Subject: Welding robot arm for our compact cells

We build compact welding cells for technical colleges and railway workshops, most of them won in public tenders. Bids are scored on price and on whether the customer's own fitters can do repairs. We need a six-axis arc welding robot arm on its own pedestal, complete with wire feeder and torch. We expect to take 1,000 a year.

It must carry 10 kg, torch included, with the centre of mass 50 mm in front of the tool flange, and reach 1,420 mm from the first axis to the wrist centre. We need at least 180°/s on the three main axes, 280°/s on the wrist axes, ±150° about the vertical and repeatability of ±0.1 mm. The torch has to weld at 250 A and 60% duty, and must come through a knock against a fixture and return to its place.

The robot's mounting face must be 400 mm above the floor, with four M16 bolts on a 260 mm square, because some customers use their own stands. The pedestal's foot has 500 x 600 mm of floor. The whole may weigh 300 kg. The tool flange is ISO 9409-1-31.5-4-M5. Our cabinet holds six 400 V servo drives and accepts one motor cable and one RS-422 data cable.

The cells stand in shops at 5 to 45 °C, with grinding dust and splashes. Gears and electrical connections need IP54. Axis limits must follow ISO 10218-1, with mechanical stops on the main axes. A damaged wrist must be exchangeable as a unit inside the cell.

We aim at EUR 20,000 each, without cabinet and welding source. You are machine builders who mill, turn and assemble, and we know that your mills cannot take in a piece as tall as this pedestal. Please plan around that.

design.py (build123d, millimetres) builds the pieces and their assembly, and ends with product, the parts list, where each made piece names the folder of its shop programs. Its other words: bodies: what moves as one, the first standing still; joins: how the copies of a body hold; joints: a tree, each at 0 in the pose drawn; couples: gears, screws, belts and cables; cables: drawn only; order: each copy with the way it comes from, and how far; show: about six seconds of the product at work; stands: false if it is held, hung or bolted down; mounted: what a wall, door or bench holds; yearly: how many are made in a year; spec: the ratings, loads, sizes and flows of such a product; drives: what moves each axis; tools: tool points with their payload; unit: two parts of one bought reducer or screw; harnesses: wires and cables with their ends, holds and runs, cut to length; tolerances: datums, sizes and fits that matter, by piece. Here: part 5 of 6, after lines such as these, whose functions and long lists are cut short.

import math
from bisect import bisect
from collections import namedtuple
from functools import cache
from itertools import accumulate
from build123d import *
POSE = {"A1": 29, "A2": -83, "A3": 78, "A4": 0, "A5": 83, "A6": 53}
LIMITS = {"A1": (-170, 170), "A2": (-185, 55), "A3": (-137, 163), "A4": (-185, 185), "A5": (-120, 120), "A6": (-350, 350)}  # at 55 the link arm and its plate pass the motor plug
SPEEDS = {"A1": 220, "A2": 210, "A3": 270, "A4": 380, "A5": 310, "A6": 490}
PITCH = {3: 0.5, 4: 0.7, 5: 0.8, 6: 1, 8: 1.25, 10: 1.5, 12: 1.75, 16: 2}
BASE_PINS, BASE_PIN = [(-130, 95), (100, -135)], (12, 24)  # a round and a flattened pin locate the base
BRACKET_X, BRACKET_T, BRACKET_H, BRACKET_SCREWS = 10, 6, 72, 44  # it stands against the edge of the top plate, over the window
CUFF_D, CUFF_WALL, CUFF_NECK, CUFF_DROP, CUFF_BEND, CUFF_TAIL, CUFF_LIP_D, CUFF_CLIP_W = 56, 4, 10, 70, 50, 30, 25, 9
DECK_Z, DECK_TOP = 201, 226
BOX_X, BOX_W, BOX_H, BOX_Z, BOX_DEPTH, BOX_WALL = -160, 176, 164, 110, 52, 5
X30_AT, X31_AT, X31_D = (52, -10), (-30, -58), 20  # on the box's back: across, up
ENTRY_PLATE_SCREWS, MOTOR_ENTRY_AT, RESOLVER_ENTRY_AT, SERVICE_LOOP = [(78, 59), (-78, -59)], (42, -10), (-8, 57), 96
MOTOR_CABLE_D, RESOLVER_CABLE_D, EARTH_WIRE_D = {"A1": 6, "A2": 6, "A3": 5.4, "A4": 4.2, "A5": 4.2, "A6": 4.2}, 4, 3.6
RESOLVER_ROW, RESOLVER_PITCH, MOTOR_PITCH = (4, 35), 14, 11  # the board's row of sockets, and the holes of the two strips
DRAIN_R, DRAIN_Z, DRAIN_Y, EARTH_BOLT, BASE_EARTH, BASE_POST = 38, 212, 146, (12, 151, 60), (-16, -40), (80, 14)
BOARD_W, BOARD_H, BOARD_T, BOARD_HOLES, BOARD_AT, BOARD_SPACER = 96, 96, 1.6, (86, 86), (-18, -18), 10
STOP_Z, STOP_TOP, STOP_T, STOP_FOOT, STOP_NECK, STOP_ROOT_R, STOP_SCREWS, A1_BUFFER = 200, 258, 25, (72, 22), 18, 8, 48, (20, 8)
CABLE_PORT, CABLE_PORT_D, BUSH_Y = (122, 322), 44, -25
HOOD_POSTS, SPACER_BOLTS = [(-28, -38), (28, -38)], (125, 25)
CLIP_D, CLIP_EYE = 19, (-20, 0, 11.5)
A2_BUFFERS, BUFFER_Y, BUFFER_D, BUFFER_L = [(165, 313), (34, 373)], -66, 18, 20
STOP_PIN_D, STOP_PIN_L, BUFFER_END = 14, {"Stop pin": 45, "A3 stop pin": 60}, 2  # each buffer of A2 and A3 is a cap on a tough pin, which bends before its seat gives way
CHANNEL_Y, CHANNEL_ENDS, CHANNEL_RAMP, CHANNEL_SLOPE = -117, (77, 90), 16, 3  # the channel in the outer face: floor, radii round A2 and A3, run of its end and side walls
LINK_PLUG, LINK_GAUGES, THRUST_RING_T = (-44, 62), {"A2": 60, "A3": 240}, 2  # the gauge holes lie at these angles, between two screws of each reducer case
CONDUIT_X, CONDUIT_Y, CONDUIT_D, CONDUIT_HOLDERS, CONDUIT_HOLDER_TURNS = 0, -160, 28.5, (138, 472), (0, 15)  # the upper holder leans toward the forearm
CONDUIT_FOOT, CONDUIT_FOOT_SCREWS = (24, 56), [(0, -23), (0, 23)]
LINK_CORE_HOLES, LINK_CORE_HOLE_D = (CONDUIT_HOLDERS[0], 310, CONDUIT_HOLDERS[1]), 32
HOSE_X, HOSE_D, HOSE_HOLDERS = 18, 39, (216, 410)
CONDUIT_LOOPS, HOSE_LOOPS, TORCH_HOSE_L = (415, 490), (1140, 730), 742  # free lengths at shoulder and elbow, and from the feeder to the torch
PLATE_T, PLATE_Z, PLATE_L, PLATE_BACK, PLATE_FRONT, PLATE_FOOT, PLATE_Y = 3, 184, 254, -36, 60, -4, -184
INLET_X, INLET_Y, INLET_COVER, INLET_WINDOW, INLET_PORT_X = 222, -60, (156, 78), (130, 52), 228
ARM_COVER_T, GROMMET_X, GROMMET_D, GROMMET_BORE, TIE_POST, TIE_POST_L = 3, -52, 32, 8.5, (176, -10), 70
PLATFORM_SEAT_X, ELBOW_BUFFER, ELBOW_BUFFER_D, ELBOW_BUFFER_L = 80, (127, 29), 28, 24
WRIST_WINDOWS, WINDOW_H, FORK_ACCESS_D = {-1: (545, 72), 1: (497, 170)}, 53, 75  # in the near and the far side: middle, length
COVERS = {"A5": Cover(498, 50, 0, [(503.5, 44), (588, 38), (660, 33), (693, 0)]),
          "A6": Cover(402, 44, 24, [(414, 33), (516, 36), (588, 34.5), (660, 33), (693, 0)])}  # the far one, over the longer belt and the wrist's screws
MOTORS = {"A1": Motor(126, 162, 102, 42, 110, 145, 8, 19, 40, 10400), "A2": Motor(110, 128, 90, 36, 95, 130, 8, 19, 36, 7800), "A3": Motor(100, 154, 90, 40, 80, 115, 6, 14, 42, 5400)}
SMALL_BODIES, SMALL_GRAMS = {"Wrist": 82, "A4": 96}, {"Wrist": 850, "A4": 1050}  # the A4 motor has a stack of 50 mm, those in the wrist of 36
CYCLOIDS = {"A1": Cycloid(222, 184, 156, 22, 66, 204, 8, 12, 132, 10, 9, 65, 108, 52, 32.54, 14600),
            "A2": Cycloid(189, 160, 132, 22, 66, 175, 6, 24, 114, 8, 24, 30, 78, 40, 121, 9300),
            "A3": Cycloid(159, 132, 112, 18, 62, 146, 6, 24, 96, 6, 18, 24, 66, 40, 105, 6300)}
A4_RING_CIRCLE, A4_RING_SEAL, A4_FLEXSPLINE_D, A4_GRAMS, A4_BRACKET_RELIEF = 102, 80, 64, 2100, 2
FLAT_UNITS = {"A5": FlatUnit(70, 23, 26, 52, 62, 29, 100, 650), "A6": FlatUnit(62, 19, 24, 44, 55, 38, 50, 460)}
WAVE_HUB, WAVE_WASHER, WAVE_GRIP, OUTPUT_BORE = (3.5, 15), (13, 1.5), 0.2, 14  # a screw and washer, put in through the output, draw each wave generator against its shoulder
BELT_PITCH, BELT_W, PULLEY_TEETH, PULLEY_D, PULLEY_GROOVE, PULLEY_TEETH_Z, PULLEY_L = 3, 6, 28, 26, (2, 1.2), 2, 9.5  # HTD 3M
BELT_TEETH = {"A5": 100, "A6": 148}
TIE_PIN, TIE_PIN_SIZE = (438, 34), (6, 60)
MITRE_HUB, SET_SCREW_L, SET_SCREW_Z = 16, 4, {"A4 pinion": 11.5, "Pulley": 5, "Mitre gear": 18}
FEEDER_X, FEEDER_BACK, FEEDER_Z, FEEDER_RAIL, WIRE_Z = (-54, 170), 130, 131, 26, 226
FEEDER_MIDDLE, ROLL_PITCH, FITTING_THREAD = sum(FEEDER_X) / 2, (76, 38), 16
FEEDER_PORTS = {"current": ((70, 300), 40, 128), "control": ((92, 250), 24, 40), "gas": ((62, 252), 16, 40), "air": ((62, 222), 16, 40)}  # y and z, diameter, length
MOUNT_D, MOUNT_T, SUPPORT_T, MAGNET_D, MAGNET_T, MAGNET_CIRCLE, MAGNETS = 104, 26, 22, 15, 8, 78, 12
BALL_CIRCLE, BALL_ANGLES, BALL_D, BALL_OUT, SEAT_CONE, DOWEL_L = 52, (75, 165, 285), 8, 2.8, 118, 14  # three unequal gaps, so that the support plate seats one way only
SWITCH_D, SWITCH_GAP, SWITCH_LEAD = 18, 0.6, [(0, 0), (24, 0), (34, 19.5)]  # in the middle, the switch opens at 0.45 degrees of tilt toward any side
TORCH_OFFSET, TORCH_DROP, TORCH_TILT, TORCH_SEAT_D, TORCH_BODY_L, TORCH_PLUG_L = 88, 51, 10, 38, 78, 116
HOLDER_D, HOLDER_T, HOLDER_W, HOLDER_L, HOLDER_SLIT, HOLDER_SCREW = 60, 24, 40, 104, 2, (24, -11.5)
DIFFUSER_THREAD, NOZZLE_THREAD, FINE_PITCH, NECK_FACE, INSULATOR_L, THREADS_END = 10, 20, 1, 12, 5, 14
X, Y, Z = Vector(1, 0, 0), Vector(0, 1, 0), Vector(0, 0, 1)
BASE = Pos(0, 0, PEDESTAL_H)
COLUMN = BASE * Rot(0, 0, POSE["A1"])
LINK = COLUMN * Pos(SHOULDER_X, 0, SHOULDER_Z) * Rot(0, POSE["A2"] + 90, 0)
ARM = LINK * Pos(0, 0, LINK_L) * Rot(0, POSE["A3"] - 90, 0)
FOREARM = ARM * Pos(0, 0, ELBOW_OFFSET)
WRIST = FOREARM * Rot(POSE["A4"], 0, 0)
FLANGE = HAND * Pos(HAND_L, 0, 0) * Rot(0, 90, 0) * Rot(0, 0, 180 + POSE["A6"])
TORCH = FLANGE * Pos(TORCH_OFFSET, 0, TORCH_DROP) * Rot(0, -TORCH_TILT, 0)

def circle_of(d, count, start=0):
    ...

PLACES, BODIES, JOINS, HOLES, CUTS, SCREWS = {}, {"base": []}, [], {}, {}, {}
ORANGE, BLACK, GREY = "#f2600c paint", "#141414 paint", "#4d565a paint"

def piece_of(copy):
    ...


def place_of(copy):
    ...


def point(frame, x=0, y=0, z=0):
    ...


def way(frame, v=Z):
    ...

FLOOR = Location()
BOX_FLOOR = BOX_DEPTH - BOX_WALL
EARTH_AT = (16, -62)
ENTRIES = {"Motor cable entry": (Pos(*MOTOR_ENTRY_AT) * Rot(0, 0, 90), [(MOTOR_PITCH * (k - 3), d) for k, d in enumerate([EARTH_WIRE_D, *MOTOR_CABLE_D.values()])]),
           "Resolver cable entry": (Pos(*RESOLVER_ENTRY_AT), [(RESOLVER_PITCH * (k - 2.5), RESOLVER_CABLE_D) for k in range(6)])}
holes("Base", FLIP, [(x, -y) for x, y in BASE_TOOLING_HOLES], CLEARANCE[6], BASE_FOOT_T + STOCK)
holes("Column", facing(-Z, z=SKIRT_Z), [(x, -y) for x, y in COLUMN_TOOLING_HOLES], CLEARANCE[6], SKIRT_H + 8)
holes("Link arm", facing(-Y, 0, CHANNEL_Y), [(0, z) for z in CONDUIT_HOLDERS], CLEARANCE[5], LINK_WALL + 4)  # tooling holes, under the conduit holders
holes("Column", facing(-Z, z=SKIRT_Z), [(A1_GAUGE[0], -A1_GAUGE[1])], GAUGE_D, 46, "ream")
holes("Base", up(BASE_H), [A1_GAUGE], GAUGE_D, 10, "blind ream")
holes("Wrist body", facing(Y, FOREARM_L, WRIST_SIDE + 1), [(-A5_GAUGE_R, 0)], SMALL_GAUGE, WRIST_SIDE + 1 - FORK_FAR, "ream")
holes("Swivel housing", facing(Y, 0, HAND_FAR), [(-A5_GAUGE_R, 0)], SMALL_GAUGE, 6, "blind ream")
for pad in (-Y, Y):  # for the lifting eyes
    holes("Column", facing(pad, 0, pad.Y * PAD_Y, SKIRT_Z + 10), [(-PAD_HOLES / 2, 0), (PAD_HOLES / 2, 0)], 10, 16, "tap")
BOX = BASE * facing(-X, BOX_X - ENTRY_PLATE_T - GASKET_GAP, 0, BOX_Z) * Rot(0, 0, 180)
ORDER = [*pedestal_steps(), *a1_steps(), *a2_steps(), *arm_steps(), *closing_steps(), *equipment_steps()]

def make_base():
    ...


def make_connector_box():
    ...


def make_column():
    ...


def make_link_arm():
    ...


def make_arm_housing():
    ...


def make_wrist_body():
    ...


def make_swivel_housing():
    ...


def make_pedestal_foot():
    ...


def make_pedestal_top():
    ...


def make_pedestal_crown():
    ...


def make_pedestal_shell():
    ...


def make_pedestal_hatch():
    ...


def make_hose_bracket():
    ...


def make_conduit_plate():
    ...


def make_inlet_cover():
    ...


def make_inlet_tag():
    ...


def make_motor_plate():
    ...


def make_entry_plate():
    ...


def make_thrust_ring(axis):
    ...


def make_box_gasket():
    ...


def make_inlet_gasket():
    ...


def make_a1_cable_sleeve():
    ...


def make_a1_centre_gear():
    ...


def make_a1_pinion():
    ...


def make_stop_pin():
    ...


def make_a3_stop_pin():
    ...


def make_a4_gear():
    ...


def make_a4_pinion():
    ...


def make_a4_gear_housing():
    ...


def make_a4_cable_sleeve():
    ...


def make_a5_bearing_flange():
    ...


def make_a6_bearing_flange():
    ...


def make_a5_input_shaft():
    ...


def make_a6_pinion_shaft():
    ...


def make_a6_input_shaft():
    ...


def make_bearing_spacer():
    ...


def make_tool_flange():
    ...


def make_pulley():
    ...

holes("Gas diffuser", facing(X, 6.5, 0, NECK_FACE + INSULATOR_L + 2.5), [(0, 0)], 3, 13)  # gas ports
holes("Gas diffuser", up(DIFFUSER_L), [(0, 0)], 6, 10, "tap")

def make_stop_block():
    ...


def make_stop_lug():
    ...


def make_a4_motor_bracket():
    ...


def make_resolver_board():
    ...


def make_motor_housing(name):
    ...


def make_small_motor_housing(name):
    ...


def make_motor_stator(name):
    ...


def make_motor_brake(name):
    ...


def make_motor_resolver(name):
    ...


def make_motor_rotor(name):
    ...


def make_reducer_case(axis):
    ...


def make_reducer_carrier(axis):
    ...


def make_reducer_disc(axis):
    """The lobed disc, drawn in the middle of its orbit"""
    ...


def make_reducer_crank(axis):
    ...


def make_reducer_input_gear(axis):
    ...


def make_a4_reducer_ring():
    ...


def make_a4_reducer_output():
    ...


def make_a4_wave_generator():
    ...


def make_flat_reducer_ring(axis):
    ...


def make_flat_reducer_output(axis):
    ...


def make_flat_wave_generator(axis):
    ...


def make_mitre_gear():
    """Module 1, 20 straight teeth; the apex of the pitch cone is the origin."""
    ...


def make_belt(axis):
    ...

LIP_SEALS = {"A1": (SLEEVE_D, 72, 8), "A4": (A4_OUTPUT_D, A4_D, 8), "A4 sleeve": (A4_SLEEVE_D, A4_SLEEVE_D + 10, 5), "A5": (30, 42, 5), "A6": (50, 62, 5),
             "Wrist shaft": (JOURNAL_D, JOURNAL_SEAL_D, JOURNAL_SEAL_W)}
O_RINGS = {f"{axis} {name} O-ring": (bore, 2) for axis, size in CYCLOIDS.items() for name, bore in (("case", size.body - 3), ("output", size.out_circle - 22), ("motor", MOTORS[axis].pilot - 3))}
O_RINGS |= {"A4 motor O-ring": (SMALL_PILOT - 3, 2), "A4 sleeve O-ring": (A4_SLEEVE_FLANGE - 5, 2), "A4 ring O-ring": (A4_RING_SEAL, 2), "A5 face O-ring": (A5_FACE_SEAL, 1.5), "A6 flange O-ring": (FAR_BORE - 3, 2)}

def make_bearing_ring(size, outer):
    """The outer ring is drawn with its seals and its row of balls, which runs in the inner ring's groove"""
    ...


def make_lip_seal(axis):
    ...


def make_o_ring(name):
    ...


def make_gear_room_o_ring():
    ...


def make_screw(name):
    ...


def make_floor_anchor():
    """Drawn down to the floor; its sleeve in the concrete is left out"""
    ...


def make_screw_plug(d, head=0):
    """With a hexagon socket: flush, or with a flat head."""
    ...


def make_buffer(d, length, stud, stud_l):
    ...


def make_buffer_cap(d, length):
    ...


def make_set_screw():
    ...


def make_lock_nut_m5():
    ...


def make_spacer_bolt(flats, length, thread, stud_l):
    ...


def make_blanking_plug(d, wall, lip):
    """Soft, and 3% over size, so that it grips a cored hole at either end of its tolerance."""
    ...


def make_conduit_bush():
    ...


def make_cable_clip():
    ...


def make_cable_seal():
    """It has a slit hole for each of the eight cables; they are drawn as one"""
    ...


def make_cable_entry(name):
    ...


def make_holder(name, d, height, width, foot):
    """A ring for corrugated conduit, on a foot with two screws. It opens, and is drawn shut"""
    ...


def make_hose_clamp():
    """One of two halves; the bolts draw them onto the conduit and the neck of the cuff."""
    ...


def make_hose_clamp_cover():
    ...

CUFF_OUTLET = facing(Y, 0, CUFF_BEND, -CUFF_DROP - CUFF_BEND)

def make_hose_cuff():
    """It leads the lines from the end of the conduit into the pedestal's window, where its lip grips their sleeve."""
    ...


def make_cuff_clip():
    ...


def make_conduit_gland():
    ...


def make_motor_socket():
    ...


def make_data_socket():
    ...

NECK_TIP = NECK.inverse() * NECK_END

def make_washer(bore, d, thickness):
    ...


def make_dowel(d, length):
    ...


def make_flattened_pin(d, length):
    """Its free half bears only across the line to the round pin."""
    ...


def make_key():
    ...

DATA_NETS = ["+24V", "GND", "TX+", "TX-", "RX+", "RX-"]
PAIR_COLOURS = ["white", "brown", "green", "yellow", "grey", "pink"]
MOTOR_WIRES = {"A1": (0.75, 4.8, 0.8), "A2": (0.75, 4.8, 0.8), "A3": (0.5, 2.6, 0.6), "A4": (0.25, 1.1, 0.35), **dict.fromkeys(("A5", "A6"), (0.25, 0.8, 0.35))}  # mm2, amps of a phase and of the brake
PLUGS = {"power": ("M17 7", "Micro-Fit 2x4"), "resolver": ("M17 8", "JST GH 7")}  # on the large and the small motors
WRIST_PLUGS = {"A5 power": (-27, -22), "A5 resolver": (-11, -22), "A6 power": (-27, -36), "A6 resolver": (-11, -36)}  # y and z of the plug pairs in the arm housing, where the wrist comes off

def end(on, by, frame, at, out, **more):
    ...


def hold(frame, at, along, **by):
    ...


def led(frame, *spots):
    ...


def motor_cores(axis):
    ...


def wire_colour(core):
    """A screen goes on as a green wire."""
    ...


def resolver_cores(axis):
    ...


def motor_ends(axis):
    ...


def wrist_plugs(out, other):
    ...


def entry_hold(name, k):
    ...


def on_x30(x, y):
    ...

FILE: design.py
def cable_set():
    ends, holds, runs, wires, cables = wrist_plugs(X, "Wrist cable set"), {}, [], [], []
    for k, (axis, (section, _, _)) in enumerate(MOTOR_WIRES.items()):
        row, joint = 9 * (k - 2.5), " joint" * (axis in FLAT_UNITS)
        contacts = [on_x30(6 * (n % 4 - 1.5), 6 * (n // 4 - 4.5)) for n in range(7 * k, 7 * k + 5)] + [on_x30(side * 15, row) for side in (-1, 1)]
        ends[f"X30 {axis}"] = end("Motor socket X30-1", "spring", BOX, on_x30(0, row), -Z, pins={str(n): point(BOX, *spot) for n, spot in enumerate(contacts, 1)})
        ends[f"J{k + 2}"] = {"board": "Resolver board-1", "ref": f"J{k + 2}", "keyed": "the cables enter in the order of their sockets", "fitted_in_place": True, "after": "Entry plate screw-1"}
        x, y = MOTOR_ENTRY_AT[0], MOTOR_ENTRY_AT[1] + MOTOR_PITCH * (k - 2)
        ends[f"{axis} strip"] = {"by": "strip", **hold(place_of("Entry plate-1"), (x, y, 6), Z)}
        wires += [[net, f"X30 {axis}.{pin}", f"{axis} strip.{pin}", f"{0.25 if 'BRAKE' in net else section} mm2 {wire_colour(colour)} PTFE flex 600 V", amps] for net, pin, _, colour, amps in motor_cores(axis)]
        ends |= {} if joint else motor_ends(axis)
        holds |= {f"{axis} motor entry": entry_hold("Motor cable entry", k + 1), f"{axis} resolver entry": entry_hold("Resolver cable entry", 5 - k)}
        runs += [[f"X30 {axis}", SERVICE_LOOP, *led(BOX, (x + 24, y, 37), (x + 35, y, 23), (x + 20, y, 10)), f"{axis} strip", 11, f"{axis} motor entry", (80, 82, 85, 92, 98, 104)[k], "motor fork"],
                 [f"J{k + 2}", 94, *led(BOX, (RESOLVER_ENTRY_AT[0] - RESOLVER_PITCH * (k - 2), 37, 39)), f"{axis} resolver entry", 90 + 5 * int(abs(k - 2.5)), "board fork"]]
        cables += [{"kind": f"4x{section} screened PTFE torsion robot cable with brake pair, 600 V", "d": MOTOR_CABLE_D[axis], "from": f"{axis} strip", "to": f"{axis} power{joint}", "cores": motor_cores(axis)},
                   {"kind": "3x2x0.08 screened twisted pair torsion robot cable", "d": RESOLVER_CABLE_D, "from": f"J{k + 2}", "to": f"{axis} resolver{joint}", "cores": resolver_cores(axis)}]
    holds |= {
        "motor fork": hold(BASE, (-80, -34, 72), (1, 0.2, -0.5)), "board fork": hold(BASE, (-84, 0, 124), (0.6, -0.3, -0.8)), "box fork": hold(BASE, (-22, -36, 56), (1, -0.2, -0.1)),
        **{name: hold(place_of(clip), CLIP_EYE, -Y, by=clip) for name, clip in (("base clip", "Cable clip-1"), ("column clip", "Cable clip-2"))},
        "hood tie": hold(COLUMN, (23.5, 92, 466.5), Y, tie="Spacer bolt 125-2"), "column fork": hold(COLUMN, (40, 136, 404), -Z),
        "A1 fork": hold(COLUMN, (-62, 98, 376), (-1, -0.4, 0.3)), "A2 fork": hold(COLUMN, (100, 246, 378), (1, 0.4, 0)),
        "bush": hold(COLUMN, (CABLE_PORT[0], BUSH_Y, CABLE_PORT[1]), -Y, by="Conduit bush-1"),
        **{f"link {k + 1}": hold(at, (0, 0, CHANNEL_Y - CONDUIT_Y), Y, by=f"Conduit holder-{k + 1}") for k, at in enumerate(PLACES["Conduit holder"])},
        "gland": hold(FOREARM, (INLET_PORT_X, INLET_Y - 13, 0), Y, by="Conduit gland-1"), "A4 fork": hold(FOREARM, (222, -32, 3), (-0.5, 1, 0.2)),
        "seal": hold(FOREARM, (INLET_PORT_X, INLET_Y - 4, 0), Y, by="Cable seal-1", after="Cable seal-1"),
        "grommet": hold(place_of("Grommet-1"), (0, 0, 2), Z, by="Grommet-1", after="Grommet-1"), "A3 fork": hold(ARM, (156, 156, -76), (-1, 0, -0.2))}
    tails = {"A1": (90, 70), "A2": (92, 60), "A3": (105, 75), "A4": (68, 75)}
    runs += [
        ["motor fork", 62, "box fork"], ["board fork", 109, "box fork"], {"via": ["box fork", 112, *led(BASE, (36, -34, 60)), "base clip"], "cover": "braid"},
        ["base clip", 500, *led(BASE, (42, 70, 60), (-14, 70, 62), (-26, 20, 96), (-2, 0, 180), (0, 0, 320)), "column clip"],  # one loose turn in the base takes up the twist of A1
        {"via": ["column clip", 143, *led(COLUMN, (22, 12, 430), (34, 44, 456)), "hood tie", 100, *led(COLUMN, (30, 132, 446)), "column fork", 245,
                 *led(COLUMN, (62, 126, 350), (108, 86, 326), (122, 30, 322)), "bush"], "cover": "braid"},
        {"via": ["column fork", 140, *led(COLUMN, (10, 128, 364)), "A1 fork"], "cover": "sleeve"}, {"via": ["column fork", 158, *led(COLUMN, (46, 170, 366), (62, 216, 372)), "A2 fork"], "cover": "sleeve"},
        {"via": ["bush", CONDUIT_LOOPS[0], *led(COLUMN, (122, -125, 325), (124, -190, 385), (146, -180, 485)), "link 1", CONDUIT_HOLDERS[1] - CONDUIT_HOLDERS[0] + 2, *led(LINK, (-12, CONDUIT_Y, 360)), "link 2",
                 CONDUIT_LOOPS[1], *led(ARM, (10, -179, -64), (66, -220, -13), (152, -220, 8), (214, -147, 15)), "gland"], "cover": "conduit 21"},
        ["gland", 9, "seal", 33, "A4 fork"], *[["A4 fork", length, f"{name} joint"] for name, length in zip(WRIST_PLUGS, (78, 88, 86, 96))],
        {"via": ["A4 fork", 116, *led(FOREARM, (200, 8, 16)), "grommet", 205, *led(ARM, (214, 140, 0), (204, 160, -52)), "A3 fork"], "cover": "shrink"},
        *[[f"{axis} fork", length, f"{axis} {name}"] for axis, lengths in tails.items() for name, length in zip(PLUGS, lengths)]]
    return {"name": "Cable set", "after": "A3 carrier screw-1", "ends": ends, "holds": holds, "runs": runs, "wires": wires, "cables": cables}


def wrist_cable_set():
    """From the plug pairs in the arm housing through A4. It lies wholly inside the castings: fine wires that bear the twist, and a screen round each resolver pair."""
    holds = {"plug fork": hold(FOREARM, (108, -4, -20), (-0.1, 1, 0.4)), "arm tie": hold(FOREARM, (TIE_POST[0], 0, 0), X, tie="Tie post-1"),
             "wrist tie": hold(WRIST, (TIE_PIN[0] + 4, 2, TIE_PIN[1] - 6), (1, 0, 0.7), tie="Tie pin-1"), "A5 fork": hold(WRIST, (500, 26, 33), X), "A6 fork": hold(WRIST, (432, -30, 26), (0, -0.3, -1))}
    ends, wires, cables = wrist_plugs(-X, "Cable set"), [], []
    for axis in FLAT_UNITS:
        ends |= motor_ends(axis)
        wires += [[net, f"{axis} power joint.{pin}", f"{axis} power.{pin}", f"AWG24 {wire_colour(colour)} PTFE flex 600 V", amps] for net, pin, _, colour, amps in motor_cores(axis)]
        cables += [{"kind": "2x0.08 screened twisted pair robot cable", "d": 1.9, "from": f"{axis} resolver joint", "to": f"{axis} resolver", "cores": resolver_cores(axis)[a:b]}
                   for a, b in ((0, 2), (2, 4), (4, 7))]  # the three drain wires are twisted together into pin 7
    runs = [*[[f"{name} joint", length, "plug fork"] for name, length in zip(WRIST_PLUGS, (45, 40, 50, 45))],
            ["plug fork", 87, *led(FOREARM, (126, 14, -8)), "arm tie", 285, *led(FOREARM, (310, 0, 0), (406, 0, 0)), "wrist tie", 68, *led(WRIST, (466, 10, 37)), "A5 fork"],
            ["wrist tie", 75, *led(WRIST, (456, -10, 39), (444, -24, 39)), "A6 fork"],
            *[[f"{axis} fork", length, f"{axis} {name}"] for axis, lengths in (("A5", (70, 75)), ("A6", (65, 55))) for name, length in zip(PLUGS, lengths)]]
    return {"name": "Wrist cable set", "after": "Fork plug-1", "ends": ends, "holds": holds, "runs": runs, "wires": wires, "cables": cables}


def earth_lead(name, section, start, stop, run, **more):
    return {"name": name, "ends": {"start": start, "stop": stop}, "runs": [["start", *run, "stop"]], "wires": [["PE", "start.1", "stop.1", f"{section} mm2 green-yellow flex"]], **more}


def earth_leads():
    rail = [end("Motor socket X30-1", "spring", BOX, on_x30(x, -35), -Z) for x in (12, 0)]
    return [earth_lead("Box earth lead", 2.5, rail[0], end("Earth screw-1", "ring M4", BOX, (*EARTH_AT, BOX_FLOOR), X, row=way(BOX, -Z)), [105, *led(BOX, (50, -66, 34), (60, -58, 16))], after="Motor socket X30-1"),
            earth_lead("Base earth lead", 2.5, rail[1], end("Base earth screw-1", "ring M6", BASE, (*BASE_EARTH, DECK_Z), (-0.8, 0.6, 0), row=way(BASE, -Z)),
                       [112, *led(BOX, (70, -46, 34), (76, -46, 20), (58, -45, 7)), "entry", 210], holds={"entry": entry_hold("Motor cable entry", 0)}, after="A3 carrier screw-1"),
            earth_lead("Bonding lead", 16, end("Earth bolt-1", "ring M8", BASE, EARTH_BOLT, -X, row=way(BASE, Y)), end(None, "open", FLOOR, (-256, 160, 12), Z), [660, [-150, 172, 452], [-250, 170, 340]])]


def data_lead():
    pins = {str(n): point(BOX, X31_AT[0] + x, X31_AT[1] + y, BOX_DEPTH - 8) for n, (x, y) in enumerate(circle_of(9, 6), 1)}
    return {"name": "Data lead", "after": "Data socket X31-1", "runs": [{"via": ["J1", 130, *led(BOX, (-54, -36, 38), (-42, -14, 30), (-28, -36, 24)), "X31"], "cover": "twisted"}],
            "ends": {"J1": {"board": "Resolver board-1", "ref": "J1"}, "X31": end("Data socket X31-1", "solder", BOX, (*X31_AT, BOX_DEPTH - 8), -Z, pins=pins)},
            "wires": [[net, f"J1.{n}", f"X31.{n}", f"AWG24 {colour}", 0.4 if n < 3 else 0.03] for n, (net, colour) in enumerate(zip(DATA_NETS, PAIR_COLOURS), 1)]}


def connecting_cable(name, plug, at, out, kind, d, length, spots, floor):
    """A ready-made cable from a plug on the base down to the floor duct, where it goes on to the controller."""
    return {"name": name, "ends": {"plug": end(plug, "lead", place_of(plug), at, out), "duct": end(None, "open", FLOOR, floor, Z)},
            "runs": [["plug", length, *spots, "duct"]], "cables": [{"kind": kind, "d": d, "from": "plug", "to": "duct"}]}


def hose_pack():
    """The lower loop wraps the base as A1 turns, and the upper one swings over the elbow; each is long enough for the whole range of its axes."""
    ends = {name: end("Feeder hose socket-1", "fitting" if name in ("gas", "air") else "lead", ARM, (FEEDER_X[1] + length, y, z), X) for name, ((y, z), _, length) in FEEDER_PORTS.items()}
    holds = {"cuff": hold(place_of("Hose cuff-1") * CUFF_OUTLET, (0, 0, CUFF_TAIL - CUFF_WALL), Z, by="Hose cuff-1"),
             "clamp": hold(place_of("Hose clamp-2"), (0, 0, 0), Y, by="Hose clamp-2"), "mouth": hold(place_of("Hose end holder-1"), (0, 0, HOSE_D / 2 + 6), Y, by="Hose end holder-1"),
             **{f"link {k + 1}": hold(LINK, (HOSE_X, PLATE_Y - HOSE_D / 2 - 6, z), Z, by=f"Hose holder-{k + 1}") for k, z in enumerate(HOSE_HOLDERS)}}
    return {"name": "Welding hose pack", "ends": {**ends, "source": end(None, "open", FLOOR, (BRACKET_X, 0, 30), Z)}, "holds": holds,
            "runs": [{"via": ["source", 400, "cuff", 170, *led(place_of("Hose cuff-1"), (0, 18, -102)), "clamp"], "cover": "sleeve"},
                     {"via": ["clamp", HOSE_LOOPS[0], [152, -466, 678], [295, -520, 748], [345, -394, 835], [278, -148, 981], "link 1", HOSE_HOLDERS[1] - HOSE_HOLDERS[0], "link 2",
                              HOSE_LOOPS[1], [313, -101, 1365], [345, -117, 1474], [369, -55, 1562], [382, 113, 1604], "mouth"], "cover": "conduit 29"},
                     ["mouth", 440, *led(ARM, (300, 160, 140), (372, 120, 200), (366, 76, 280)), "current"], ["mouth", 270, *led(ARM, (268, 150, 160), (286, 110, 222)), "control"],
                     ["mouth", 290, *led(ARM, (280, 146, 150), (298, 90, 220)), "gas"], ["mouth", 230, *led(ARM, (256, 140, 155), (268, 86, 200)), "air"]],
            "cables": [*[{"kind": "welding cable 1x25 mm2 torsion robot cable", "d": 10, "from": "source", "to": "current"}] * 2,  # side by side: 50 mm2, 15 W a metre
                       {"kind": "12x0.5 robot control cable", "d": 9, "from": "source", "to": "control", "amps": 4},
                       *[{"kind": "black PA hose 8x6", "d": 8, "from": "source", "to": name} for name in ("gas", "air")]]}

def torch_hose():
    """Ten fine-stranded current leads, the liner, gas, air and control lead lie loose in a leather sleeve, so that they bear the twist of A6. Coil and boot bend with them."""
    inside = [("1x4 mm2 torsion robot cable", 4.4)] * 10 + [("black PA hose 8x5 with wire liner", 8), *[("black PA hose 8x6", 8)] * 2, ("4x0.25 torsion robot cable", 5)]
    return {"name": "Torch hose", "cables": [{"kind": kind, "d": d, "from": "feeder", "to": "torch"} for kind, d in inside],
            "ends": {"feeder": end("Torch cable plug-1", "mould", place_of("Torch cable plug-1"), (0, 0, TORCH_PLUG_L), Z, pitch=1), "torch": end("Torch body-1", "mould", TORCH, (0, 0, -TORCH_BODY_L), -Z, pitch=1)},
            "runs": [{"via": ["feeder", TORCH_HOSE_L, [612, 330, 1745], [724, 360, 1775], [812, 400, 1825], [852, 396, 1772], [860, 385, 1645], "torch"], "cover": "sleeve"}]}


def switch_lead():
    return {"name": "Collision switch lead", "runs": [{"via": ["switch", 160, *led(FLANGE, (56, 26, -26), (94, 36, -12), (104, 48, 20), (84, 48, 46)), "torch"], "cover": "white sleeve"}],
            "ends": {"switch": end("Collision switch-1", "lead", place_of("Collision switch-1"), (*SWITCH_LEAD[-1], -MOUNT_T - 6), -Z), "torch": end("Torch body-1", "lead", TORCH * Rot(0, 0, 35), (0, 23.5, -5), Y)},
            "cables": [{"kind": "2x0.14 white cable", "d": 3, "from": "switch", "to": "torch", "cores": [["+24V", "1", "1", "brown", 0.05], ["COLLISION", "2", "2", "blue", 0.05]]}]}


HARNESSES = [cable_set(), wrist_cable_set(), *earth_leads(), data_lead(), hose_pack(), torch_hose(), switch_lead(),
             connecting_cable("Motor cable", "Motor plug X30-1", (0, -82, 66), -Y, "motor cable, 37 cores", 22, 460, [[-276, -40, 300], [-262, 60, 150]], (-256, 100, 12)),
             connecting_cable("Data cable", "Data plug X31-1", (0, 0, 60), Z, "3x2x0.25 screened data cable", 8, 500, [[-318, 50, 410], [-290, 110, 250]], (-256, 130, 12))]


def move(seconds, *angles, **more):
    return {"move": dict(zip(POSE, angles)), "seconds": seconds, **more}


SEAM = [(-34.6, 3.9, 32.6, 28.3, -34.8, -60.2), (-43.9, 6.1, 29.9, 29.1, -30.5, -68.9), (-51.9, 9.6, 25.4, 29, -26.3, -75.7)]
SHOW = [move(1, -25.7, 3.7, 32.8, 26.6, -38.3, -50.9), *[move(0.7, *angles, steady=True) for angles in SEAM], move(0.4, -52, 6, 21, 27, -19, -71),
        move(0.8, -102, -15, -25, -30, -40, 20), move(1.5, 70, -12, 40, 0, -20, -20), move(0.9, 0, 0, 0, 0, 0, 0)]


# ================================================================ bill of materials
def made(name, material, finish, folder=None, **more):
    return {name: {"folder": folder or name.lower().replace(" ", "_"), "material": material, "finish": finish, **more}}


def thread(male, d, z0, z1, pitch=None):
    return {"male": male, "d": d, "pitch": pitch or PITCH[d], "from": [0, 0, z0], "to": [0, 0, z1]}


def wire_thread(male, d, x0, x1, pitch=None):
    return {**thread(male, d, 0, 0, pitch), "from": [x0, 0, WIRE_Z], "to": [x1, 0, WIRE_Z]}


def neck_thread(male, d, z0, z1):
    return {**thread(male, d, 0, 0, FINE_PITCH), "from": point(NECK_TIP, z=z0), "to": point(NECK_TIP, z=z1)}


def bought(name, sold_as, finish, material, grams, *threads, **more):
    tapped = [{"male": False, "d": h.d, "pitch": PITCH[h.d], "from": point(h.at), "to": point(h.at, z=-h.depth)} for h in HOLES.get(name, []) if "tap" in h.kind]
    return {name: {"bought": sold_as, "finish": finish, "material": material, "grams": round(grams, 1), **({"threads": [*threads, *tapped]} if threads or tapped else {}), **more}}


IRON, CAST_ALU, ALU, S235, C45, GEAR_STEEL = "ductile iron", "aluminium A356", "aluminium 6061-T6", "mild steel S235", "steel C45", "alloy steel 42CrMo4"
MOTOR_NAMES = {"A1": "AC servomotor 400 V 2 kW 6.4 N m 4500 rpm 4.8 A with resolver and 24 V brake 12 N m", "A2": "AC servomotor 400 V 2 kW 6.3 N m 4500 rpm 4.8 A, short frame, with resolver and 24 V brake 9 N m",
               "A3": "AC servomotor 400 V 1 kW 3.2 N m 5000 rpm 2.6 A with resolver and 24 V brake 4.5 N m", "Wrist": "AC servomotor 400 V 200 W 0.5 N m 6000 rpm 0.8 A with resolver and 24 V brake 0.8 N m",
               "A4": "AC servomotor 400 V 280 W 0.7 N m 6000 rpm 1.1 A, long frame, sealed shaft, with resolver and 24 V brake 0.8 N m"}
# Outside diameters and ratings follow the types named; lengths, ratios and bolt circles are laid out for this arm, as a robot maker orders them
REDUCER_NAMES = {"A1": "hollow cycloidal reducer RV-50C, 32.54:1, with main bearings", "A2": "cycloidal reducer RV-80N, 121:1, with main bearings", "A3": "cycloidal reducer RV-42N, 105:1, with main bearings",
                 "A4": "hollow strain wave reducer SHG-25-50-2UH with crossed roller bearing", "A5": "strain wave reducer CSD-20-100-2UH with sealed crossed roller bearing",
                 "A6": "strain wave reducer CSD-17-50-2UH with crossed roller bearing"}
FEEDER_NAME, TORCH_NAME, NECK_NAME = "robot wire feeder, four rolls, 42 V", "robot torch hose pack 1 m, 250 A, gas cooled", "insulated robot torch neck 22 degrees, 250 A, gas cooled"
DARK = "#2b2d2e plastic"
BILL = [
    *[made(name, S235, GREY) for name in ("Pedestal foot", "Pedestal shell", "Pedestal crown", "Pedestal hatch", "Hose bracket", "Conduit plate", "Feeder platform")], made("Pedestal top", S235, "steel"),
    made("Base", IRON, BLACK), made("Connector box", CAST_ALU, BLACK), made("Column", IRON, ORANGE),
    *[made(name, CAST_ALU, ORANGE) for name in ("Link arm", "Arm housing", "Wrist body", "Swivel housing")], made("A4 gear housing", ALU, ORANGE),
    made("Inlet cover", S235, ORANGE), made("Service cover", S235, ORANGE), *[made(name, S235, "zinc steel") for name in ("Motor plate", "Entry plate", "Inlet tag")],
    *[made(f"{axis} thrust ring", "structural steel S355", ORANGE) for axis in LINK_GAUGES],
    *[made(f"{axis} wrist cover", "PC-ABS", "#f2600c plastic") for axis in COVERS], made("Cable hood", "PC-ABS", DARK),
    made("A1 stop block", S235, BLACK, "stop_block"), made("A1 stop lug", C45, ORANGE, "stop_lug"),
    *[made(name, GEAR_STEEL, "steel") for name in ("A1 centre gear", "A1 pinion", "A4 gear", "A4 pinion", *STOP_PIN_L)],
    *[made(name, C45, "steel") for name in ("A1 cable sleeve", "A4 cable sleeve", "A5 input shaft", "A6 pinion shaft", "A6 input shaft", "A6 bearing flange")], made("Tool flange", C45, "blackened steel"),
    *[made(name, ALU, "aluminium") for name in ("A4 motor bracket", "A5 bearing flange", "Bearing spacer", "Pulley", "Mount base plate", "Torch holder")],
    made("Mount support plate", S235, "zinc steel"),
    made("Gas diffuser", "copper", "copper", threads=[thread(True, DIFFUSER_THREAD, 3, NECK_FACE - 1.6, FINE_PITCH)]),
    made("Gas nozzle", "copper", "copper", threads=[thread(False, NOZZLE_THREAD, 4.5, THREADS_END, FINE_PITCH)]),
    *[made(name + " gasket", "rubber NBR", "black rubber") for name in ("Box", "Inlet", "Service", "A5 wrist", "A6 wrist")],
    made("Resolver board", "FR4", "green"),
    *[bought(f"{name} motor {part}", sold_as, finish, material, share * (MOTORS[name].grams if name in MOTORS else SMALL_GRAMS[name])) for name, sold_as in MOTOR_NAMES.items()
      for part, finish, material, share in (("housing", "#2b2d2e paint", ALU, 0.34), ("stator", "copper", "copper", 0.29), ("rotor", "steel", C45, 0.24), ("brake", "blackened steel", C45, 0.1), ("resolver", "brass", C45, 0.03))],
    *[bought(f"{axis} reducer {part}", REDUCER_NAMES[axis], ORANGE if axis != "A1" and share > 0.3 else "steel", GEAR_STEEL, share * size.grams) for axis, size in CYCLOIDS.items()
      for part, share in (("case", 0.38), ("carrier", 0.36), ("disc", 0.09), ("crank", 0.016), ("input gear", 0.032))],
    *[bought(f"{axis} {part}", REDUCER_NAMES[axis], ORANGE if (axis, part) == ("A5", "reducer ring") else "steel", GEAR_STEEL, share * (FLAT_UNITS[axis].grams if axis in FLAT_UNITS else A4_GRAMS))
      for axis in ("A4", "A5", "A6") for part, share in (("reducer ring", 0.54), ("reducer output", 0.29), ("wave generator", 0.17))],
    *[bought(f"Bearing {size} {side} ring", f"deep groove ball bearing {size}-2RS C3", "steel", "bearing steel 100Cr6", share * grams) for size, grams in ((688, 4), (628, 17), (61806, 26), (61813, 130))
      for side, share in (("inner", 0.3), ("outer", 0.7))],
    *[bought(f"{axis} lip seal", f"radial shaft seal {bore}x{d}x{width} FKM", "#5a3a2a rubber", "rubber FKM", (d * d - bore * bore) * width / 900) for axis, (bore, d, width) in LIP_SEALS.items()],
    *[{name: {"bought": f"ORING {bore}x{cord}"}} for name, (bore, cord) in O_RINGS.items()],
    *[bought(f"{axis} belt", f"toothed belt HTD {teeth * BELT_PITCH}-3M-{BELT_W}, 3 mm pitch", "black rubber", "rubber CR", teeth / 20) for axis, teeth in BELT_TEETH.items()],
    *[{name: {"bought": f"{kind} M{d}x{length}", "finish": finish}} for name, (kind, d, length, finish) in SCREWS.items()],
    {"Washer M16": {"bought": "ISO7089 M16"}, "Grease plug": {"bought": "ISO4026 M10x10"}, "Dowel 5x14": {"bought": "ISO2338 5x14"}, "Magnet": {"bought": f"MAGNET {MAGNET_D}x{MAGNET_T}"},
     "Grease plug M6": {"bought": "ISO4026 M6x6"}, "Grease plug M16": {"bought": "ISO4026 M16x16"}, "Leak test plug": {"bought": "ISO4026 M6x6", "finish": ORANGE}, "Seat ball": {"bought": f"BALL {BALL_D}"},
     "Dowel 4x10": {"bought": "ISO2338 4x10"}, "Base pin": {"bought": "ISO2338 {}x{}".format(*BASE_PIN)}, "Tie pin": {"bought": "ISO2338 {}x{}".format(*TIE_PIN_SIZE)},
     "Set screw with thread lock": {"bought": f"ISO4026 M3x{SET_SCREW_L}"}, "Lock nut M5": {"bought": "ISO7040 M5"}, "Gauge plug": {"bought": "ISO4026 M6x6"}},
    bought("Flattened base pin", "flattened locating pin {} x {}".format(*BASE_PIN), "steel", C45, 18), bought("A4 gear room O-ring", "O-ring 78 x 2 NBR", "black rubber", "rubber NBR", 1),
    bought("Wave generator washer", "shaft end washer 3.2 x {} x {}".format(*WAVE_WASHER), "steel", C45, 1.5), bought("A6 sealing cap", f"sealing cap {OUTPUT_BORE} x 4 NBR", "black rubber", "rubber NBR", 1),
    *[bought(f"Earth lock washer M{d}", f"serrated lock washer DIN 6798 A {d}.4", "zinc steel", "spring steel", grams) for d, grams in ((6, 0.4), (8, 0.8))],
    *[bought(name, f"membrane cable entry strip for {len(cables)} cables, IP65", "black plastic", "PA6", 22) for name, (_, cables) in ENTRIES.items()],
    bought("Screw cap", "screw cap M10", "#f2600c plastic", "PA6", 1.5, thread(True, 10, 0, -6)),
    bought("Torch neck", NECK_NAME, "copper", "copper", 175, neck_thread(False, DIFFUSER_THREAD, NECK_FACE - 2, 1)), bought("Neck sleeve", NECK_NAME, "white plastic", "PTFE", 18),
    bought("Neck jacket", NECK_NAME, "stainless steel", "stainless steel 304", 46), bought("Neck collar", NECK_NAME, "brass", "brass C360", 51),
    bought("Nozzle holder", NECK_NAME, "copper", "copper", 46, neck_thread(True, NOZZLE_THREAD, NECK_FACE, 2)), bought("Nozzle insulator", NECK_NAME, "white ceramic", "alumina ceramic", 4),
    bought("Floor anchor", "concrete anchor 16 with hexagon head", "zinc steel", C45, 75),
    bought("Feeder screw", FEEDER_NAME, "blackened steel", C45, 3, thread(True, 5, 0, -14)),
    bought("Mitre gear", "hardened mitre bevel gear, module 1, 20 teeth, with keyway and tapped hub", "blackened steel", GEAR_STEEL, 18), bought("Key 3x3x8", "parallel key DIN 6885 A 3x3x8", "steel", C45, 0.5),
    bought("Earth lock washer", "serrated lock washer DIN 6798 A 4.3", "zinc steel", "spring steel", 0.2), bought("Hood washer", "large washer 6.4 x 18 x 1.6", "zinc steel", S235, 2.8),
    bought("Pinion washer", "shaft end washer 6.6 x 28 x 2", "steel", C45, 9), bought("Screw plug", "screw plug M10 with collar", ORANGE, C45, 14, thread(True, 10, 0, -10)),
    bought("A1 buffer", "stop buffer {} x {} with M6 stud".format(*A1_BUFFER), "black rubber", "TPU", 7, thread(True, 6, 0, -8)), bought("A3 buffer", "buffer cap 28 x 24", "#e8e4da plastic", "TPU", 14),
    bought("A2 front buffer", "buffer cap 18 x 20, white", "#e8e4da plastic", "TPU", 3), bought("A2 rear buffer", "buffer cap 18 x 20, orange", "#f2600c plastic", "TPU", 3),
    bought("Vent plug", "pressure relief plug M6 with cap", "#e8e4da plastic", C45, 14, thread(True, 6, 0, -6)),
    *[bought(f"Spacer bolt {n}", f"hexagon spacer bolt M6 x {n}", "zinc steel", C45, 0.68 * n, thread(True, 6, 0, -10), thread(False, 6, n, n - 12)) for n in SPACER_BOLTS],
    bought("Tie post", f"hexagon spacer sleeve M6 x {TIE_POST_L}", "zinc steel", C45, 45, thread(False, 6, TIE_POST_L, TIE_POST_L - 12)),
    bought("Cable clip", f"rubber-lined cable clip DIN 3016, {CLIP_D} mm", "zinc steel", S235, 9), bought("Conduit bush", "rubber bush 28.5 x 45 for corrugated conduit 21", "black rubber", "rubber NBR", 16),
    bought("Board spacer", "hexagon spacer bolt M3 x 10", "brass", "brass C360", 2, thread(True, 3, 0, -4), thread(False, 3, BOARD_SPACER, BOARD_SPACER - 6)),
    bought("Core plug", "blanking plug 32", "#f2600c plastic", "TPE", 3), bought("Fork plug", "blanking plug 75", "#f2600c plastic", "TPE", 12), bought("Grommet", f"slit sealing grommet {GROMMET_D} x {GROMMET_BORE}", "black rubber", "rubber NBR", 9),
    bought("Cable seal", f"slit sealing insert {CONDUIT_D} for eight cables, IP65", "black rubber", "rubber NBR", 10),
    bought("Conduit holder", "holder for corrugated conduit 21", "black plastic", "PA6", 28), bought("Hose holder", "holder for corrugated conduit 29", "#45484a plastic", "PA6", 30),
    bought("Hose end holder", "holder for corrugated conduit 29, with two brass inserts", "black plastic", "PA6", 24),
    bought("Hose clamp", "half of a block clamp for corrugated conduit 29", "black plastic", "PA6", 30), bought("Hose clamp cover", "cover plate for a block clamp", "zinc steel", S235, 46),
    bought("Hose cuff", "elbow end cuff for corrugated conduit 29", "black rubber", "rubber NBR", 125), bought("Cuff clip", "worm drive hose clip DIN 3017, 40 to 60 x 9", "stainless steel", "stainless steel 304", 22),
    bought("Conduit gland", "flange gland for corrugated conduit 21", "black plastic", "PA6", 18),
    bought("Motor socket X30", "heavy-duty connector 16 B, 40 poles, 500 V 16 A", "black paint", "aluminium A380", 260), bought("Motor plug X30", "heavy-duty connector 16 B, 40 poles, 500 V 16 A", "#b9b6ab paint", "aluminium A380", 420),
    bought("Data socket X31", "M17 connector, 6 poles", "nickel", "zinc", 35), bought("Data plug X31", "M17 connector, 6 poles", "nickel", "zinc", 60),
    *[bought("Feeder " + part, FEEDER_NAME, finish, material, grams) for part, finish, material, grams in (
        ("mount", "black plastic", "PA6-GF30", 450), ("bail", GREY, S235, 55), ("housing", "#c23a36 plastic", "PC-ABS", 1100), ("window", "clear", "PC", 90), ("keypad", "#4a4e52 plastic", "PC", 50), ("latch", "black plastic", "PA6", 20),
        ("drive plate", "#2b2d2e paint", ALU, 650), ("gearmotor", "blackened steel", C45, 1500),
        ("hose socket", DARK, "PA6-GF30", 320), ("side panel", "#3c3f40 plastic", "PC-ABS", 45), ("roll", "steel", C45, 75))],
    bought("Feeder inlet", FEEDER_NAME, "nickel", "brass C360", 170, wire_thread(True, FITTING_THREAD, FEEDER_X[0], FEEDER_X[0] + 18), wire_thread(True, 12, FEEDER_X[0] - 56, FEEDER_X[0] - 66)),
    bought("Feeder inlet nut", FEEDER_NAME, "brass", "brass C360", 48, wire_thread(False, 12, FEEDER_X[0] - 56, FEEDER_X[0] - 68)),
    bought("Feeder torch socket", FEEDER_NAME, "#ddd5c4 plastic", "PA6-GF30", 160, wire_thread(True, FITTING_THREAD, FEEDER_X[1], FEEDER_X[1] - 18), wire_thread(False, 30, FEEDER_X[1] + 60, FEEDER_X[1] + 44, 1.5)),
    bought("Torch cable plug", "torch hose pack plug", DARK, "PA6-GF30", 300, thread(True, 30, 0, -12, 1.5)),
    bought("Bend guard coil", "torch hose pack plug", "blackened steel", "spring steel", 165, flexible=True), bought("Torch boot", TORCH_NAME, "black rubber", "rubber NBR", 75),
    bought("Torch body", TORCH_NAME, "#3c3f40 plastic", "brass C360", 480, thread(True, 30, HOLDER_T + 2, 44, 1.5)),
    bought("Neck nut", "torch neck union nut M30x1.5", "black plastic", "PA6-GF30", 35, thread(False, 30, 27, 48, 1.5)), bought("Contact tip", "contact tip M6 x 36 for 1.2 mm wire", "copper", "copper", 12, thread(True, 6, 0, -8)),
    bought("Wire liner", "coiled steel liner 1.6 x 4 with nipple", "steel", "spring steel", 14, flexible=True), bought("Mount bellows", "bellows 104 x 120 x 18", "black rubber", "rubber NBR", 30),
    bought("Collision switch", "inductive proximity switch 24 V, closed while steel is within 1 mm, with lead", "black plastic", "PBT-GF30", 4),
]
ANCHORS = [copy for copy in BODIES["base"] if piece_of(copy) == "Floor anchor"]
PIECES = {name: entry for line in BILL for name, entry in line.items()}


def placed(name, shape):
    return [at * shape for at in PLACES[name]]


def axis_joint(name, on, moves, frame, v, **more):
    return {"name": name, "type": "hinge", "on": on, "moves": moves, "at": point(frame), "axis": way(frame, v), "range": [limit - POSE[name] for limit in LIMITS[name]], **more}


def shaft_joint(name, on, copy, frame, v):
    return {"name": name, "type": "hinge", "on": on, "moves": name, "at": point(place_of(copy)), "axis": way(frame, v)}


def drive(axis, name, number, rated, peak, **more):
    return {"joint": axis, "by": [f"{name} motor stator-{number}", f"{name} motor rotor-{number}"], "rated": rated, "peak": peak, "speed": SPEEDS[axis], "brake": True, **more}


if __name__ == "__main__":
    assembly = Compound(children=[
        *placed("Pedestal foot", make_pedestal_foot()),  # Pedestal foot
        *placed("Pedestal shell", make_pedestal_shell()),  # Pedestal shell
        *placed("Pedestal crown", make_pedestal_crown()),  # Pedestal crown
        *placed("Pedestal top", make_pedestal_top()),  # Pedestal top
        *placed("Top plate screw", make_screw("Top plate screw")),  # Top plate screw
        *placed("Washer M16", make_washer(17, 30, 3)),  # Washer M16
        *placed("Floor anchor", make_floor_anchor()),  # Floor anchor
        *placed("Pedestal hatch", make_pedestal_hatch()),  # Pedestal hatch
        *placed("Hatch screw with thread lock", make_screw("Hatch screw with thread lock")),  # Hatch screw with thread lock
        *placed("Hose bracket", make_hose_bracket()),  # Hose bracket
        *placed("Button screw M8 with thread lock", make_screw("Button screw M8 with thread lock")),  # Button screw M8 with thread lock
        *placed("Hose clamp", make_hose_clamp()),  # Hose clamp
        *placed("Hose clamp cover", make_hose_clamp_cover()),  # Hose clamp cover
        *placed("Hose cuff", make_hose_cuff()),  # Hose cuff
        *placed("Cuff clip", make_cuff_clip()),  # Cuff clip
        *placed("Hose clamp bolt", make_screw("Hose clamp bolt")),  # Hose clamp bolt
        *placed("Base", make_base()),  # Base
        *placed("Base pin", make_dowel(*BASE_PIN)),  # Base pin
        *placed("Flattened base pin", make_flattened_pin(*BASE_PIN)),  # Flattened base pin
        *placed("Base earth screw", make_screw("Base earth screw")),  # Base earth screw
        *placed("Earth bolt", make_screw("Earth bolt")),  # Earth bolt
        *placed("Earth lock washer M6", make_washer(6.4, 11, 0.8)),  # Earth lock washer M6
        *placed("Earth lock washer M8", make_washer(8.4, 15, 0.8)),  # Earth lock washer M8
        *placed("Column", make_column()),  # Column
        *placed("A1 reducer case", make_reducer_case("A1")),  # A1 reducer case
        *placed("A1 reducer carrier", make_reducer_carrier("A1")),  # A1 reducer carrier
        *placed("A1 reducer input gear", make_reducer_input_gear("A1")),  # A1 reducer input gear
        *placed("A1 reducer disc", make_reducer_disc("A1")),  # A1 reducer disc
        *placed("A1 reducer crank", make_reducer_crank("A1")),  # A1 reducer crank
        *placed("A1 case O-ring", make_o_ring("A1 case O-ring")),  # A1 case O-ring
        *placed("A1 output O-ring", make_o_ring("A1 output O-ring")),  # A1 output O-ring
        *placed("A1 centre gear", make_a1_centre_gear()),  # A1 centre gear
        *placed("A1 lip seal", make_lip_seal("A1")),  # A1 lip seal
        *placed("Bearing 61813 inner ring", make_bearing_ring(61813, outer=False)),  # Bearing 61813 inner ring
        *placed("Bearing 61813 outer ring", make_bearing_ring(61813, outer=True)),  # Bearing 61813 outer ring
        *placed("A1 case screw", make_screw("A1 case screw")),  # A1 case screw
        *placed("A1 cable sleeve", make_a1_cable_sleeve()),  # A1 cable sleeve
        *placed("A1 carrier screw", make_screw("A1 carrier screw")),  # A1 carrier screw
        *placed("Spacer bolt 125", make_spacer_bolt(10, SPACER_BOLTS[0], 6, 10)),  # Spacer bolt 125
        *placed("A1 motor housing", make_motor_housing("A1")),  # A1 motor housing
        *placed("A1 motor stator", make_motor_stator("A1")),  # A1 motor stator
        *placed("A1 motor brake", make_motor_brake("A1")),  # A1 motor brake
        *placed("A1 motor resolver", make_motor_resolver("A1")),  # A1 motor resolver
        *placed("A1 motor rotor", make_motor_rotor("A1")),  # A1 motor rotor
        *placed("A1 motor O-ring", make_o_ring("A1 motor O-ring")),  # A1 motor O-ring
        *placed("A1 pinion", make_a1_pinion()),  # A1 pinion
        *placed("Pinion washer", make_washer(6.6, 28, 2)),  # Pinion washer
        *placed("Pinion screw, thread lock", make_screw("Pinion screw, thread lock")),  # Pinion screw, thread lock
        *placed("Base bolt", make_screw("Base bolt")),  # Base bolt
        *placed("Motor screw M8", make_screw("Motor screw M8")),  # Motor screw M8
        *placed("Grease plug", make_screw_plug(10)),  # Grease plug
        *placed("Grease plug M6", make_screw_plug(6)),  # Grease plug M6
        *placed("Grease plug M16", make_screw_plug(16)),  # Grease plug M16
        *placed("A1 stop block", make_stop_block()),  # A1 stop block
        *placed("Stop block screw", make_screw("Stop block screw")),  # Stop block screw
        *placed("Stop screw", make_screw("Stop screw")),  # Stop screw
        *placed("A1 stop lug", make_stop_lug()),  # A1 stop lug
        *placed("A1 buffer", make_buffer(*A1_BUFFER, 6, 8)),  # A1 buffer
        *placed("Skirt screw", make_screw("Skirt screw")),  # Skirt screw
        *placed("Drum screw", make_screw("Drum screw")),  # Drum screw
        *placed("Hood seat screw", make_screw("Hood seat screw")),  # Hood seat screw
        *placed("Vent plug", make_buffer(18, 20, 6, 6)),  # Vent plug
        *placed("A2 reducer case", make_reducer_case("A2")),  # A2 reducer case
        *placed("A2 reducer carrier", make_reducer_carrier("A2")),  # A2 reducer carrier
        *placed("A2 reducer input gear", make_reducer_input_gear("A2")),  # A2 reducer input gear
        *placed("A2 reducer disc", make_reducer_disc("A2")),  # A2 reducer disc
        *placed("A2 reducer crank", make_reducer_crank("A2")),  # A2 reducer crank
        *placed("A2 case O-ring", make_o_ring("A2 case O-ring")),  # A2 case O-ring
        *placed("A2 output O-ring", make_o_ring("A2 output O-ring")),  # A2 output O-ring
        *placed("A2 case screw", make_screw("A2 case screw")),  # A2 case screw
        *placed("A2 motor housing", make_motor_housing("A2")),  # A2 motor housing
        *placed("A2 motor stator", make_motor_stator("A2")),  # A2 motor stator
        *placed("A2 motor brake", make_motor_brake("A2")),  # A2 motor brake
        *placed("A2 motor resolver", make_motor_resolver("A2")),  # A2 motor resolver
        *placed("A2 motor rotor", make_motor_rotor("A2")),  # A2 motor rotor
        *placed("A2 motor O-ring", make_o_ring("A2 motor O-ring")),  # A2 motor O-ring
        *placed("A2 gear screw, thread lock", make_screw("A2 gear screw, thread lock")),  # A2 gear screw, thread lock
        *placed("Stop pin", make_stop_pin()),  # Stop pin
        *placed("A2 front buffer", make_buffer_cap(BUFFER_D, BUFFER_L)),  # A2 front buffer
        *placed("A2 rear buffer", make_buffer_cap(BUFFER_D, BUFFER_L)),  # A2 rear buffer
        *placed("Screw plug", make_screw_plug(10, head=22)),  # Screw plug
        *placed("Screw cap", make_buffer(17, 3, 10, 6)),  # Screw cap
        *placed("Conduit bush", make_conduit_bush()),  # Conduit bush
        *placed("Spacer bolt 25", make_spacer_bolt(10, SPACER_BOLTS[1], 6, 10)),  # Spacer bolt 25
        *placed("Cable clip", make_cable_clip()),  # Cable clip
        *placed("Button screw M6 with thread lock", make_screw("Button screw M6 with thread lock")),  # Button screw M6 with thread lock
        *placed("Link arm", make_link_arm()),  # Link arm
        *placed("A2 thrust ring", make_thrust_ring("A2")),  # A2 thrust ring
        *placed("A3 thrust ring", make_thrust_ring("A3")),  # A3 thrust ring
        *placed("A2 carrier screw", make_screw("A2 carrier screw")),  # A2 carrier screw
        *placed("Core plug", make_blanking_plug(LINK_CORE_HOLE_D, 7, 6)),  # Core plug
        *placed("Conduit plate", make_conduit_plate()),  # Conduit plate
        *placed("Hose holder", make_holder("Hose holder", HOSE_D, HOSE_D / 2 + 6, 16, (HOSE_D + 32, 16))),  # Hose holder
        *placed("Holder screw", make_screw("Holder screw")),  # Holder screw
        *placed("Lock nut M5", make_lock_nut_m5()),  # Lock nut M5
        *placed("Conduit holder", make_holder("Conduit holder", CONDUIT_D, CHANNEL_Y - CONDUIT_Y, 30, CONDUIT_FOOT)),  # Conduit holder
        *placed("Arm housing", make_arm_housing()),  # Arm housing
        *placed("A4 motor housing", make_small_motor_housing("A4")),  # A4 motor housing
        *placed("A4 motor stator", make_motor_stator("A4")),  # A4 motor stator
        *placed("A4 motor brake", make_motor_brake("A4")),  # A4 motor brake
        *placed("A4 motor resolver", make_motor_resolver("A4")),  # A4 motor resolver
        *placed("A4 motor rotor", make_motor_rotor("A4")),  # A4 motor rotor
        *placed("Countersunk screw M3x8", make_screw("Countersunk screw M3x8")),  # Countersunk screw M3x8
        *placed("A4 motor O-ring", make_o_ring("A4 motor O-ring")),  # A4 motor O-ring
        *placed("A4 gear room O-ring", make_gear_room_o_ring()),  # A4 gear room O-ring
        *placed("A4 sleeve lip seal", make_lip_seal("A4 sleeve")),  # A4 sleeve lip seal
        *placed("Wrist motor housing", make_small_motor_housing("Wrist")),  # Wrist motor housing
        *placed("Wrist motor stator", make_motor_stator("Wrist")),  # Wrist motor stator
        *placed("Wrist motor brake", make_motor_brake("Wrist")),  # Wrist motor brake
        *placed("Wrist motor resolver", make_motor_resolver("Wrist")),  # Wrist motor resolver
        *placed("Wrist motor rotor", make_motor_rotor("Wrist")),  # Wrist motor rotor
        *placed("A4 motor bracket", make_a4_motor_bracket()),  # A4 motor bracket
        *placed("Screw M3x10", make_screw("Screw M3x10")),  # Screw M3x10
        *placed("A4 pinion", make_a4_pinion()),  # A4 pinion
        *placed("Set screw with thread lock", make_set_screw()),  # Set screw with thread lock
        *placed("A4 reducer ring", make_a4_reducer_ring()),  # A4 reducer ring
        *placed("A4 reducer output", make_a4_reducer_output()),  # A4 reducer output
        *placed("A4 wave generator", make_a4_wave_generator()),  # A4 wave generator
        *placed("A4 gear", make_a4_gear()),  # A4 gear
        *placed("Button screw M4 with thread lock", make_screw("Button screw M4 with thread lock")),  # Button screw M4 with thread lock
        *placed("A4 gear housing", make_a4_gear_housing()),  # A4 gear housing
        *placed("Gear housing screw", make_screw("Gear housing screw")),  # Gear housing screw
        *placed("Screw M3x25", make_screw("Screw M3x25")),  # Screw M3x25
        *placed("A4 lip seal", make_lip_seal("A4")),  # A4 lip seal
        *placed("A4 ring O-ring", make_o_ring("A4 ring O-ring")),  # A4 ring O-ring
        *placed("A3 reducer case", make_reducer_case("A3")),  # A3 reducer case
        *placed("A3 reducer carrier", make_reducer_carrier("A3")),  # A3 reducer carrier
        *placed("A3 reducer input gear", make_reducer_input_gear("A3")),  # A3 reducer input gear
        *placed("A3 reducer disc", make_reducer_disc("A3")),  # A3 reducer disc
        *placed("A3 reducer crank", make_reducer_crank("A3")),  # A3 reducer crank
        *placed("A3 case O-ring", make_o_ring("A3 case O-ring")),  # A3 case O-ring
        *placed("A3 output O-ring", make_o_ring("A3 output O-ring")),  # A3 output O-ring
        *placed("A3 case screw", make_screw("A3 case screw")),  # A3 case screw
        *placed("A3 motor housing", make_motor_housing("A3")),  # A3 motor housing
        *placed("A3 motor stator", make_motor_stator("A3")),  # A3 motor stator
        *placed("A3 motor brake", make_motor_brake("A3")),  # A3 motor brake
        *placed("A3 motor resolver", make_motor_resolver("A3")),  # A3 motor resolver
        *placed("A3 motor rotor", make_motor_rotor("A3")),  # A3 motor rotor
        *placed("A3 motor O-ring", make_o_ring("A3 motor O-ring")),  # A3 motor O-ring
        *placed("Motor screw M6", make_screw("Motor screw M6")),  # Motor screw M6
        *placed("A3 gear screw, thread lock", make_screw("A3 gear screw, thread lock")),  # A3 gear screw, thread lock
        *placed("A3 stop pin", make_a3_stop_pin()),  # A3 stop pin
        *placed("A3 buffer", make_buffer_cap(ELBOW_BUFFER_D, ELBOW_BUFFER_L)),  # A3 buffer
        *placed("A3 carrier screw", make_screw("A3 carrier screw")),  # A3 carrier screw
        *placed("Inlet cover", make_inlet_cover()),  # Inlet cover
        *placed("Conduit gland", make_conduit_gland()),  # Conduit gland
        *placed("Screw M3x6", make_screw("Screw M3x6")),  # Screw M3x6
        *placed("Tie post", make_spacer_bolt(10, TIE_POST_L, 6, 0)),  # Tie post
        *placed("Inlet tag", make_inlet_tag()),  # Inlet tag
        *placed("Tag screw", make_screw("Tag screw")),  # Tag screw
        *placed("Cable seal", make_cable_seal()),  # Cable seal
        *placed("Inlet gasket", make_inlet_gasket()),  # Inlet gasket
        *placed("Wrist body", make_wrist_body()),  # Wrist body

        *placed("A4 cable sleeve", make_a4_cable_sleeve()),  # A4 cable sleeve
        *placed("A4 sleeve O-ring", make_o_ring("A4 sleeve O-ring")),  # A4 sleeve O-ring
        *placed("Tie pin", make_dowel(*TIE_PIN_SIZE)),  # Tie pin
        *placed("Leak test plug", make_screw_plug(6)),  # Leak test plug
        *placed("Dowel 4x10", make_dowel(4, 10)),  # Dowel 4x10
        *placed("Wave generator washer", make_washer(3.2, *WAVE_WASHER)),  # Wave generator washer
        *placed("A6 sealing cap", make_dowel(OUTPUT_BORE + 0.3, 4)),  # A6 sealing cap
        *placed("Screw M4x16", make_screw("Screw M4x16")),  # Screw M4x16
        *placed("Fork plug", make_blanking_plug(FORK_ACCESS_D, 7, 3)),  # Fork plug
        *placed("Swivel housing", make_swivel_housing()),  # Swivel housing
        *placed("A6 input shaft", make_a6_input_shaft()),  # A6 input shaft
        *placed("Bearing 628 inner ring", make_bearing_ring(628, outer=False)),  # Bearing 628 inner ring
        *placed("Bearing 628 outer ring", make_bearing_ring(628, outer=True)),  # Bearing 628 outer ring
        *placed("Key 3x3x8", make_key()),  # Key 3x3x8
        *placed("Mitre gear", make_mitre_gear()),  # Mitre gear
        *placed("A5 reducer ring", make_flat_reducer_ring("A5")),  # A5 reducer ring
        *placed("A5 reducer output", make_flat_reducer_output("A5")),  # A5 reducer output
        *placed("A5 wave generator", make_flat_wave_generator("A5")),  # A5 wave generator
        *placed("Screw M4x12", make_screw("Screw M4x12")),  # Screw M4x12
        *placed("Bearing spacer", make_bearing_spacer()),  # Bearing spacer
        *placed("A6 reducer ring", make_flat_reducer_ring("A6")),  # A6 reducer ring
        *placed("A6 reducer output", make_flat_reducer_output("A6")),  # A6 reducer output
        *placed("A6 wave generator", make_flat_wave_generator("A6")),  # A6 wave generator
        *placed("Tool flange", make_tool_flange()),  # Tool flange
        *placed("A6 lip seal", make_lip_seal("A6")),  # A6 lip seal
        *placed("Bearing 61806 inner ring", make_bearing_ring(61806, outer=False)),  # Bearing 61806 inner ring
        *placed("Bearing 61806 outer ring", make_bearing_ring(61806, outer=True)),  # Bearing 61806 outer ring
        *placed("A5 lip seal", make_lip_seal("A5")),  # A5 lip seal
        *placed("A5 face O-ring", make_o_ring("A5 face O-ring")),  # A5 face O-ring
        *placed("A6 flange O-ring", make_o_ring("A6 flange O-ring")),  # A6 flange O-ring
        *placed("Wrist shaft lip seal", make_lip_seal("Wrist shaft")),  # Wrist shaft lip seal
        *placed("Gauge plug", make_screw_plug(6)),  # Gauge plug
        *placed("A5 bearing flange", make_a5_bearing_flange()),  # A5 bearing flange
        *placed("Bearing 688 inner ring", make_bearing_ring(688, outer=False)),  # Bearing 688 inner ring
        *placed("Bearing 688 outer ring", make_bearing_ring(688, outer=True)),  # Bearing 688 outer ring
        *placed("A5 input shaft", make_a5_input_shaft()),  # A5 input shaft
        *placed("A6 bearing flange", make_a6_bearing_flange()),  # A6 bearing flange
        *placed("A6 pinion shaft", make_a6_pinion_shaft()),  # A6 pinion shaft
        *placed("Screw M3x14", make_screw("Screw M3x14")),  # Screw M3x14
        *placed("Motor plate", make_motor_plate()),  # Motor plate
        *placed("Pulley", make_pulley()),  # Pulley
        *placed("A5 belt", make_belt("A5")),  # A5 belt
        *placed("A6 belt", make_belt("A6")),  # A6 belt
        *placed("Connector box", make_connector_box()),  # Connector box
        *placed("Board spacer", make_spacer_bolt(5.5, BOARD_SPACER, 3, 4)),  # Board spacer
        *placed("Resolver board", make_resolver_board()),  # Resolver board
        *placed("Earth lock washer", make_washer(4.3, 8, 0.5)),  # Earth lock washer
        *placed("Earth screw", make_screw("Earth screw")),  # Earth screw
        *placed("Motor socket X30", make_motor_socket()),  # Motor socket X30
        *placed("Socket screw", make_screw("Socket screw")),  # Socket screw
        *placed("Data socket X31", make_data_socket()),  # Data socket X31
        *placed("Entry plate", make_entry_plate()),  # Entry plate
        *placed("Motor cable entry", make_cable_entry("Motor cable entry")),  # Motor cable entry
        *placed("Resolver cable entry", make_cable_entry("Resolver cable entry")),  # Resolver cable entry
        *placed("Entry screw", make_screw("Entry screw")),  # Entry screw
        *placed("Entry plate screw", make_screw("Entry plate screw")),  # Entry plate screw
        *placed("Box gasket", make_box_gasket()),  # Box gasket
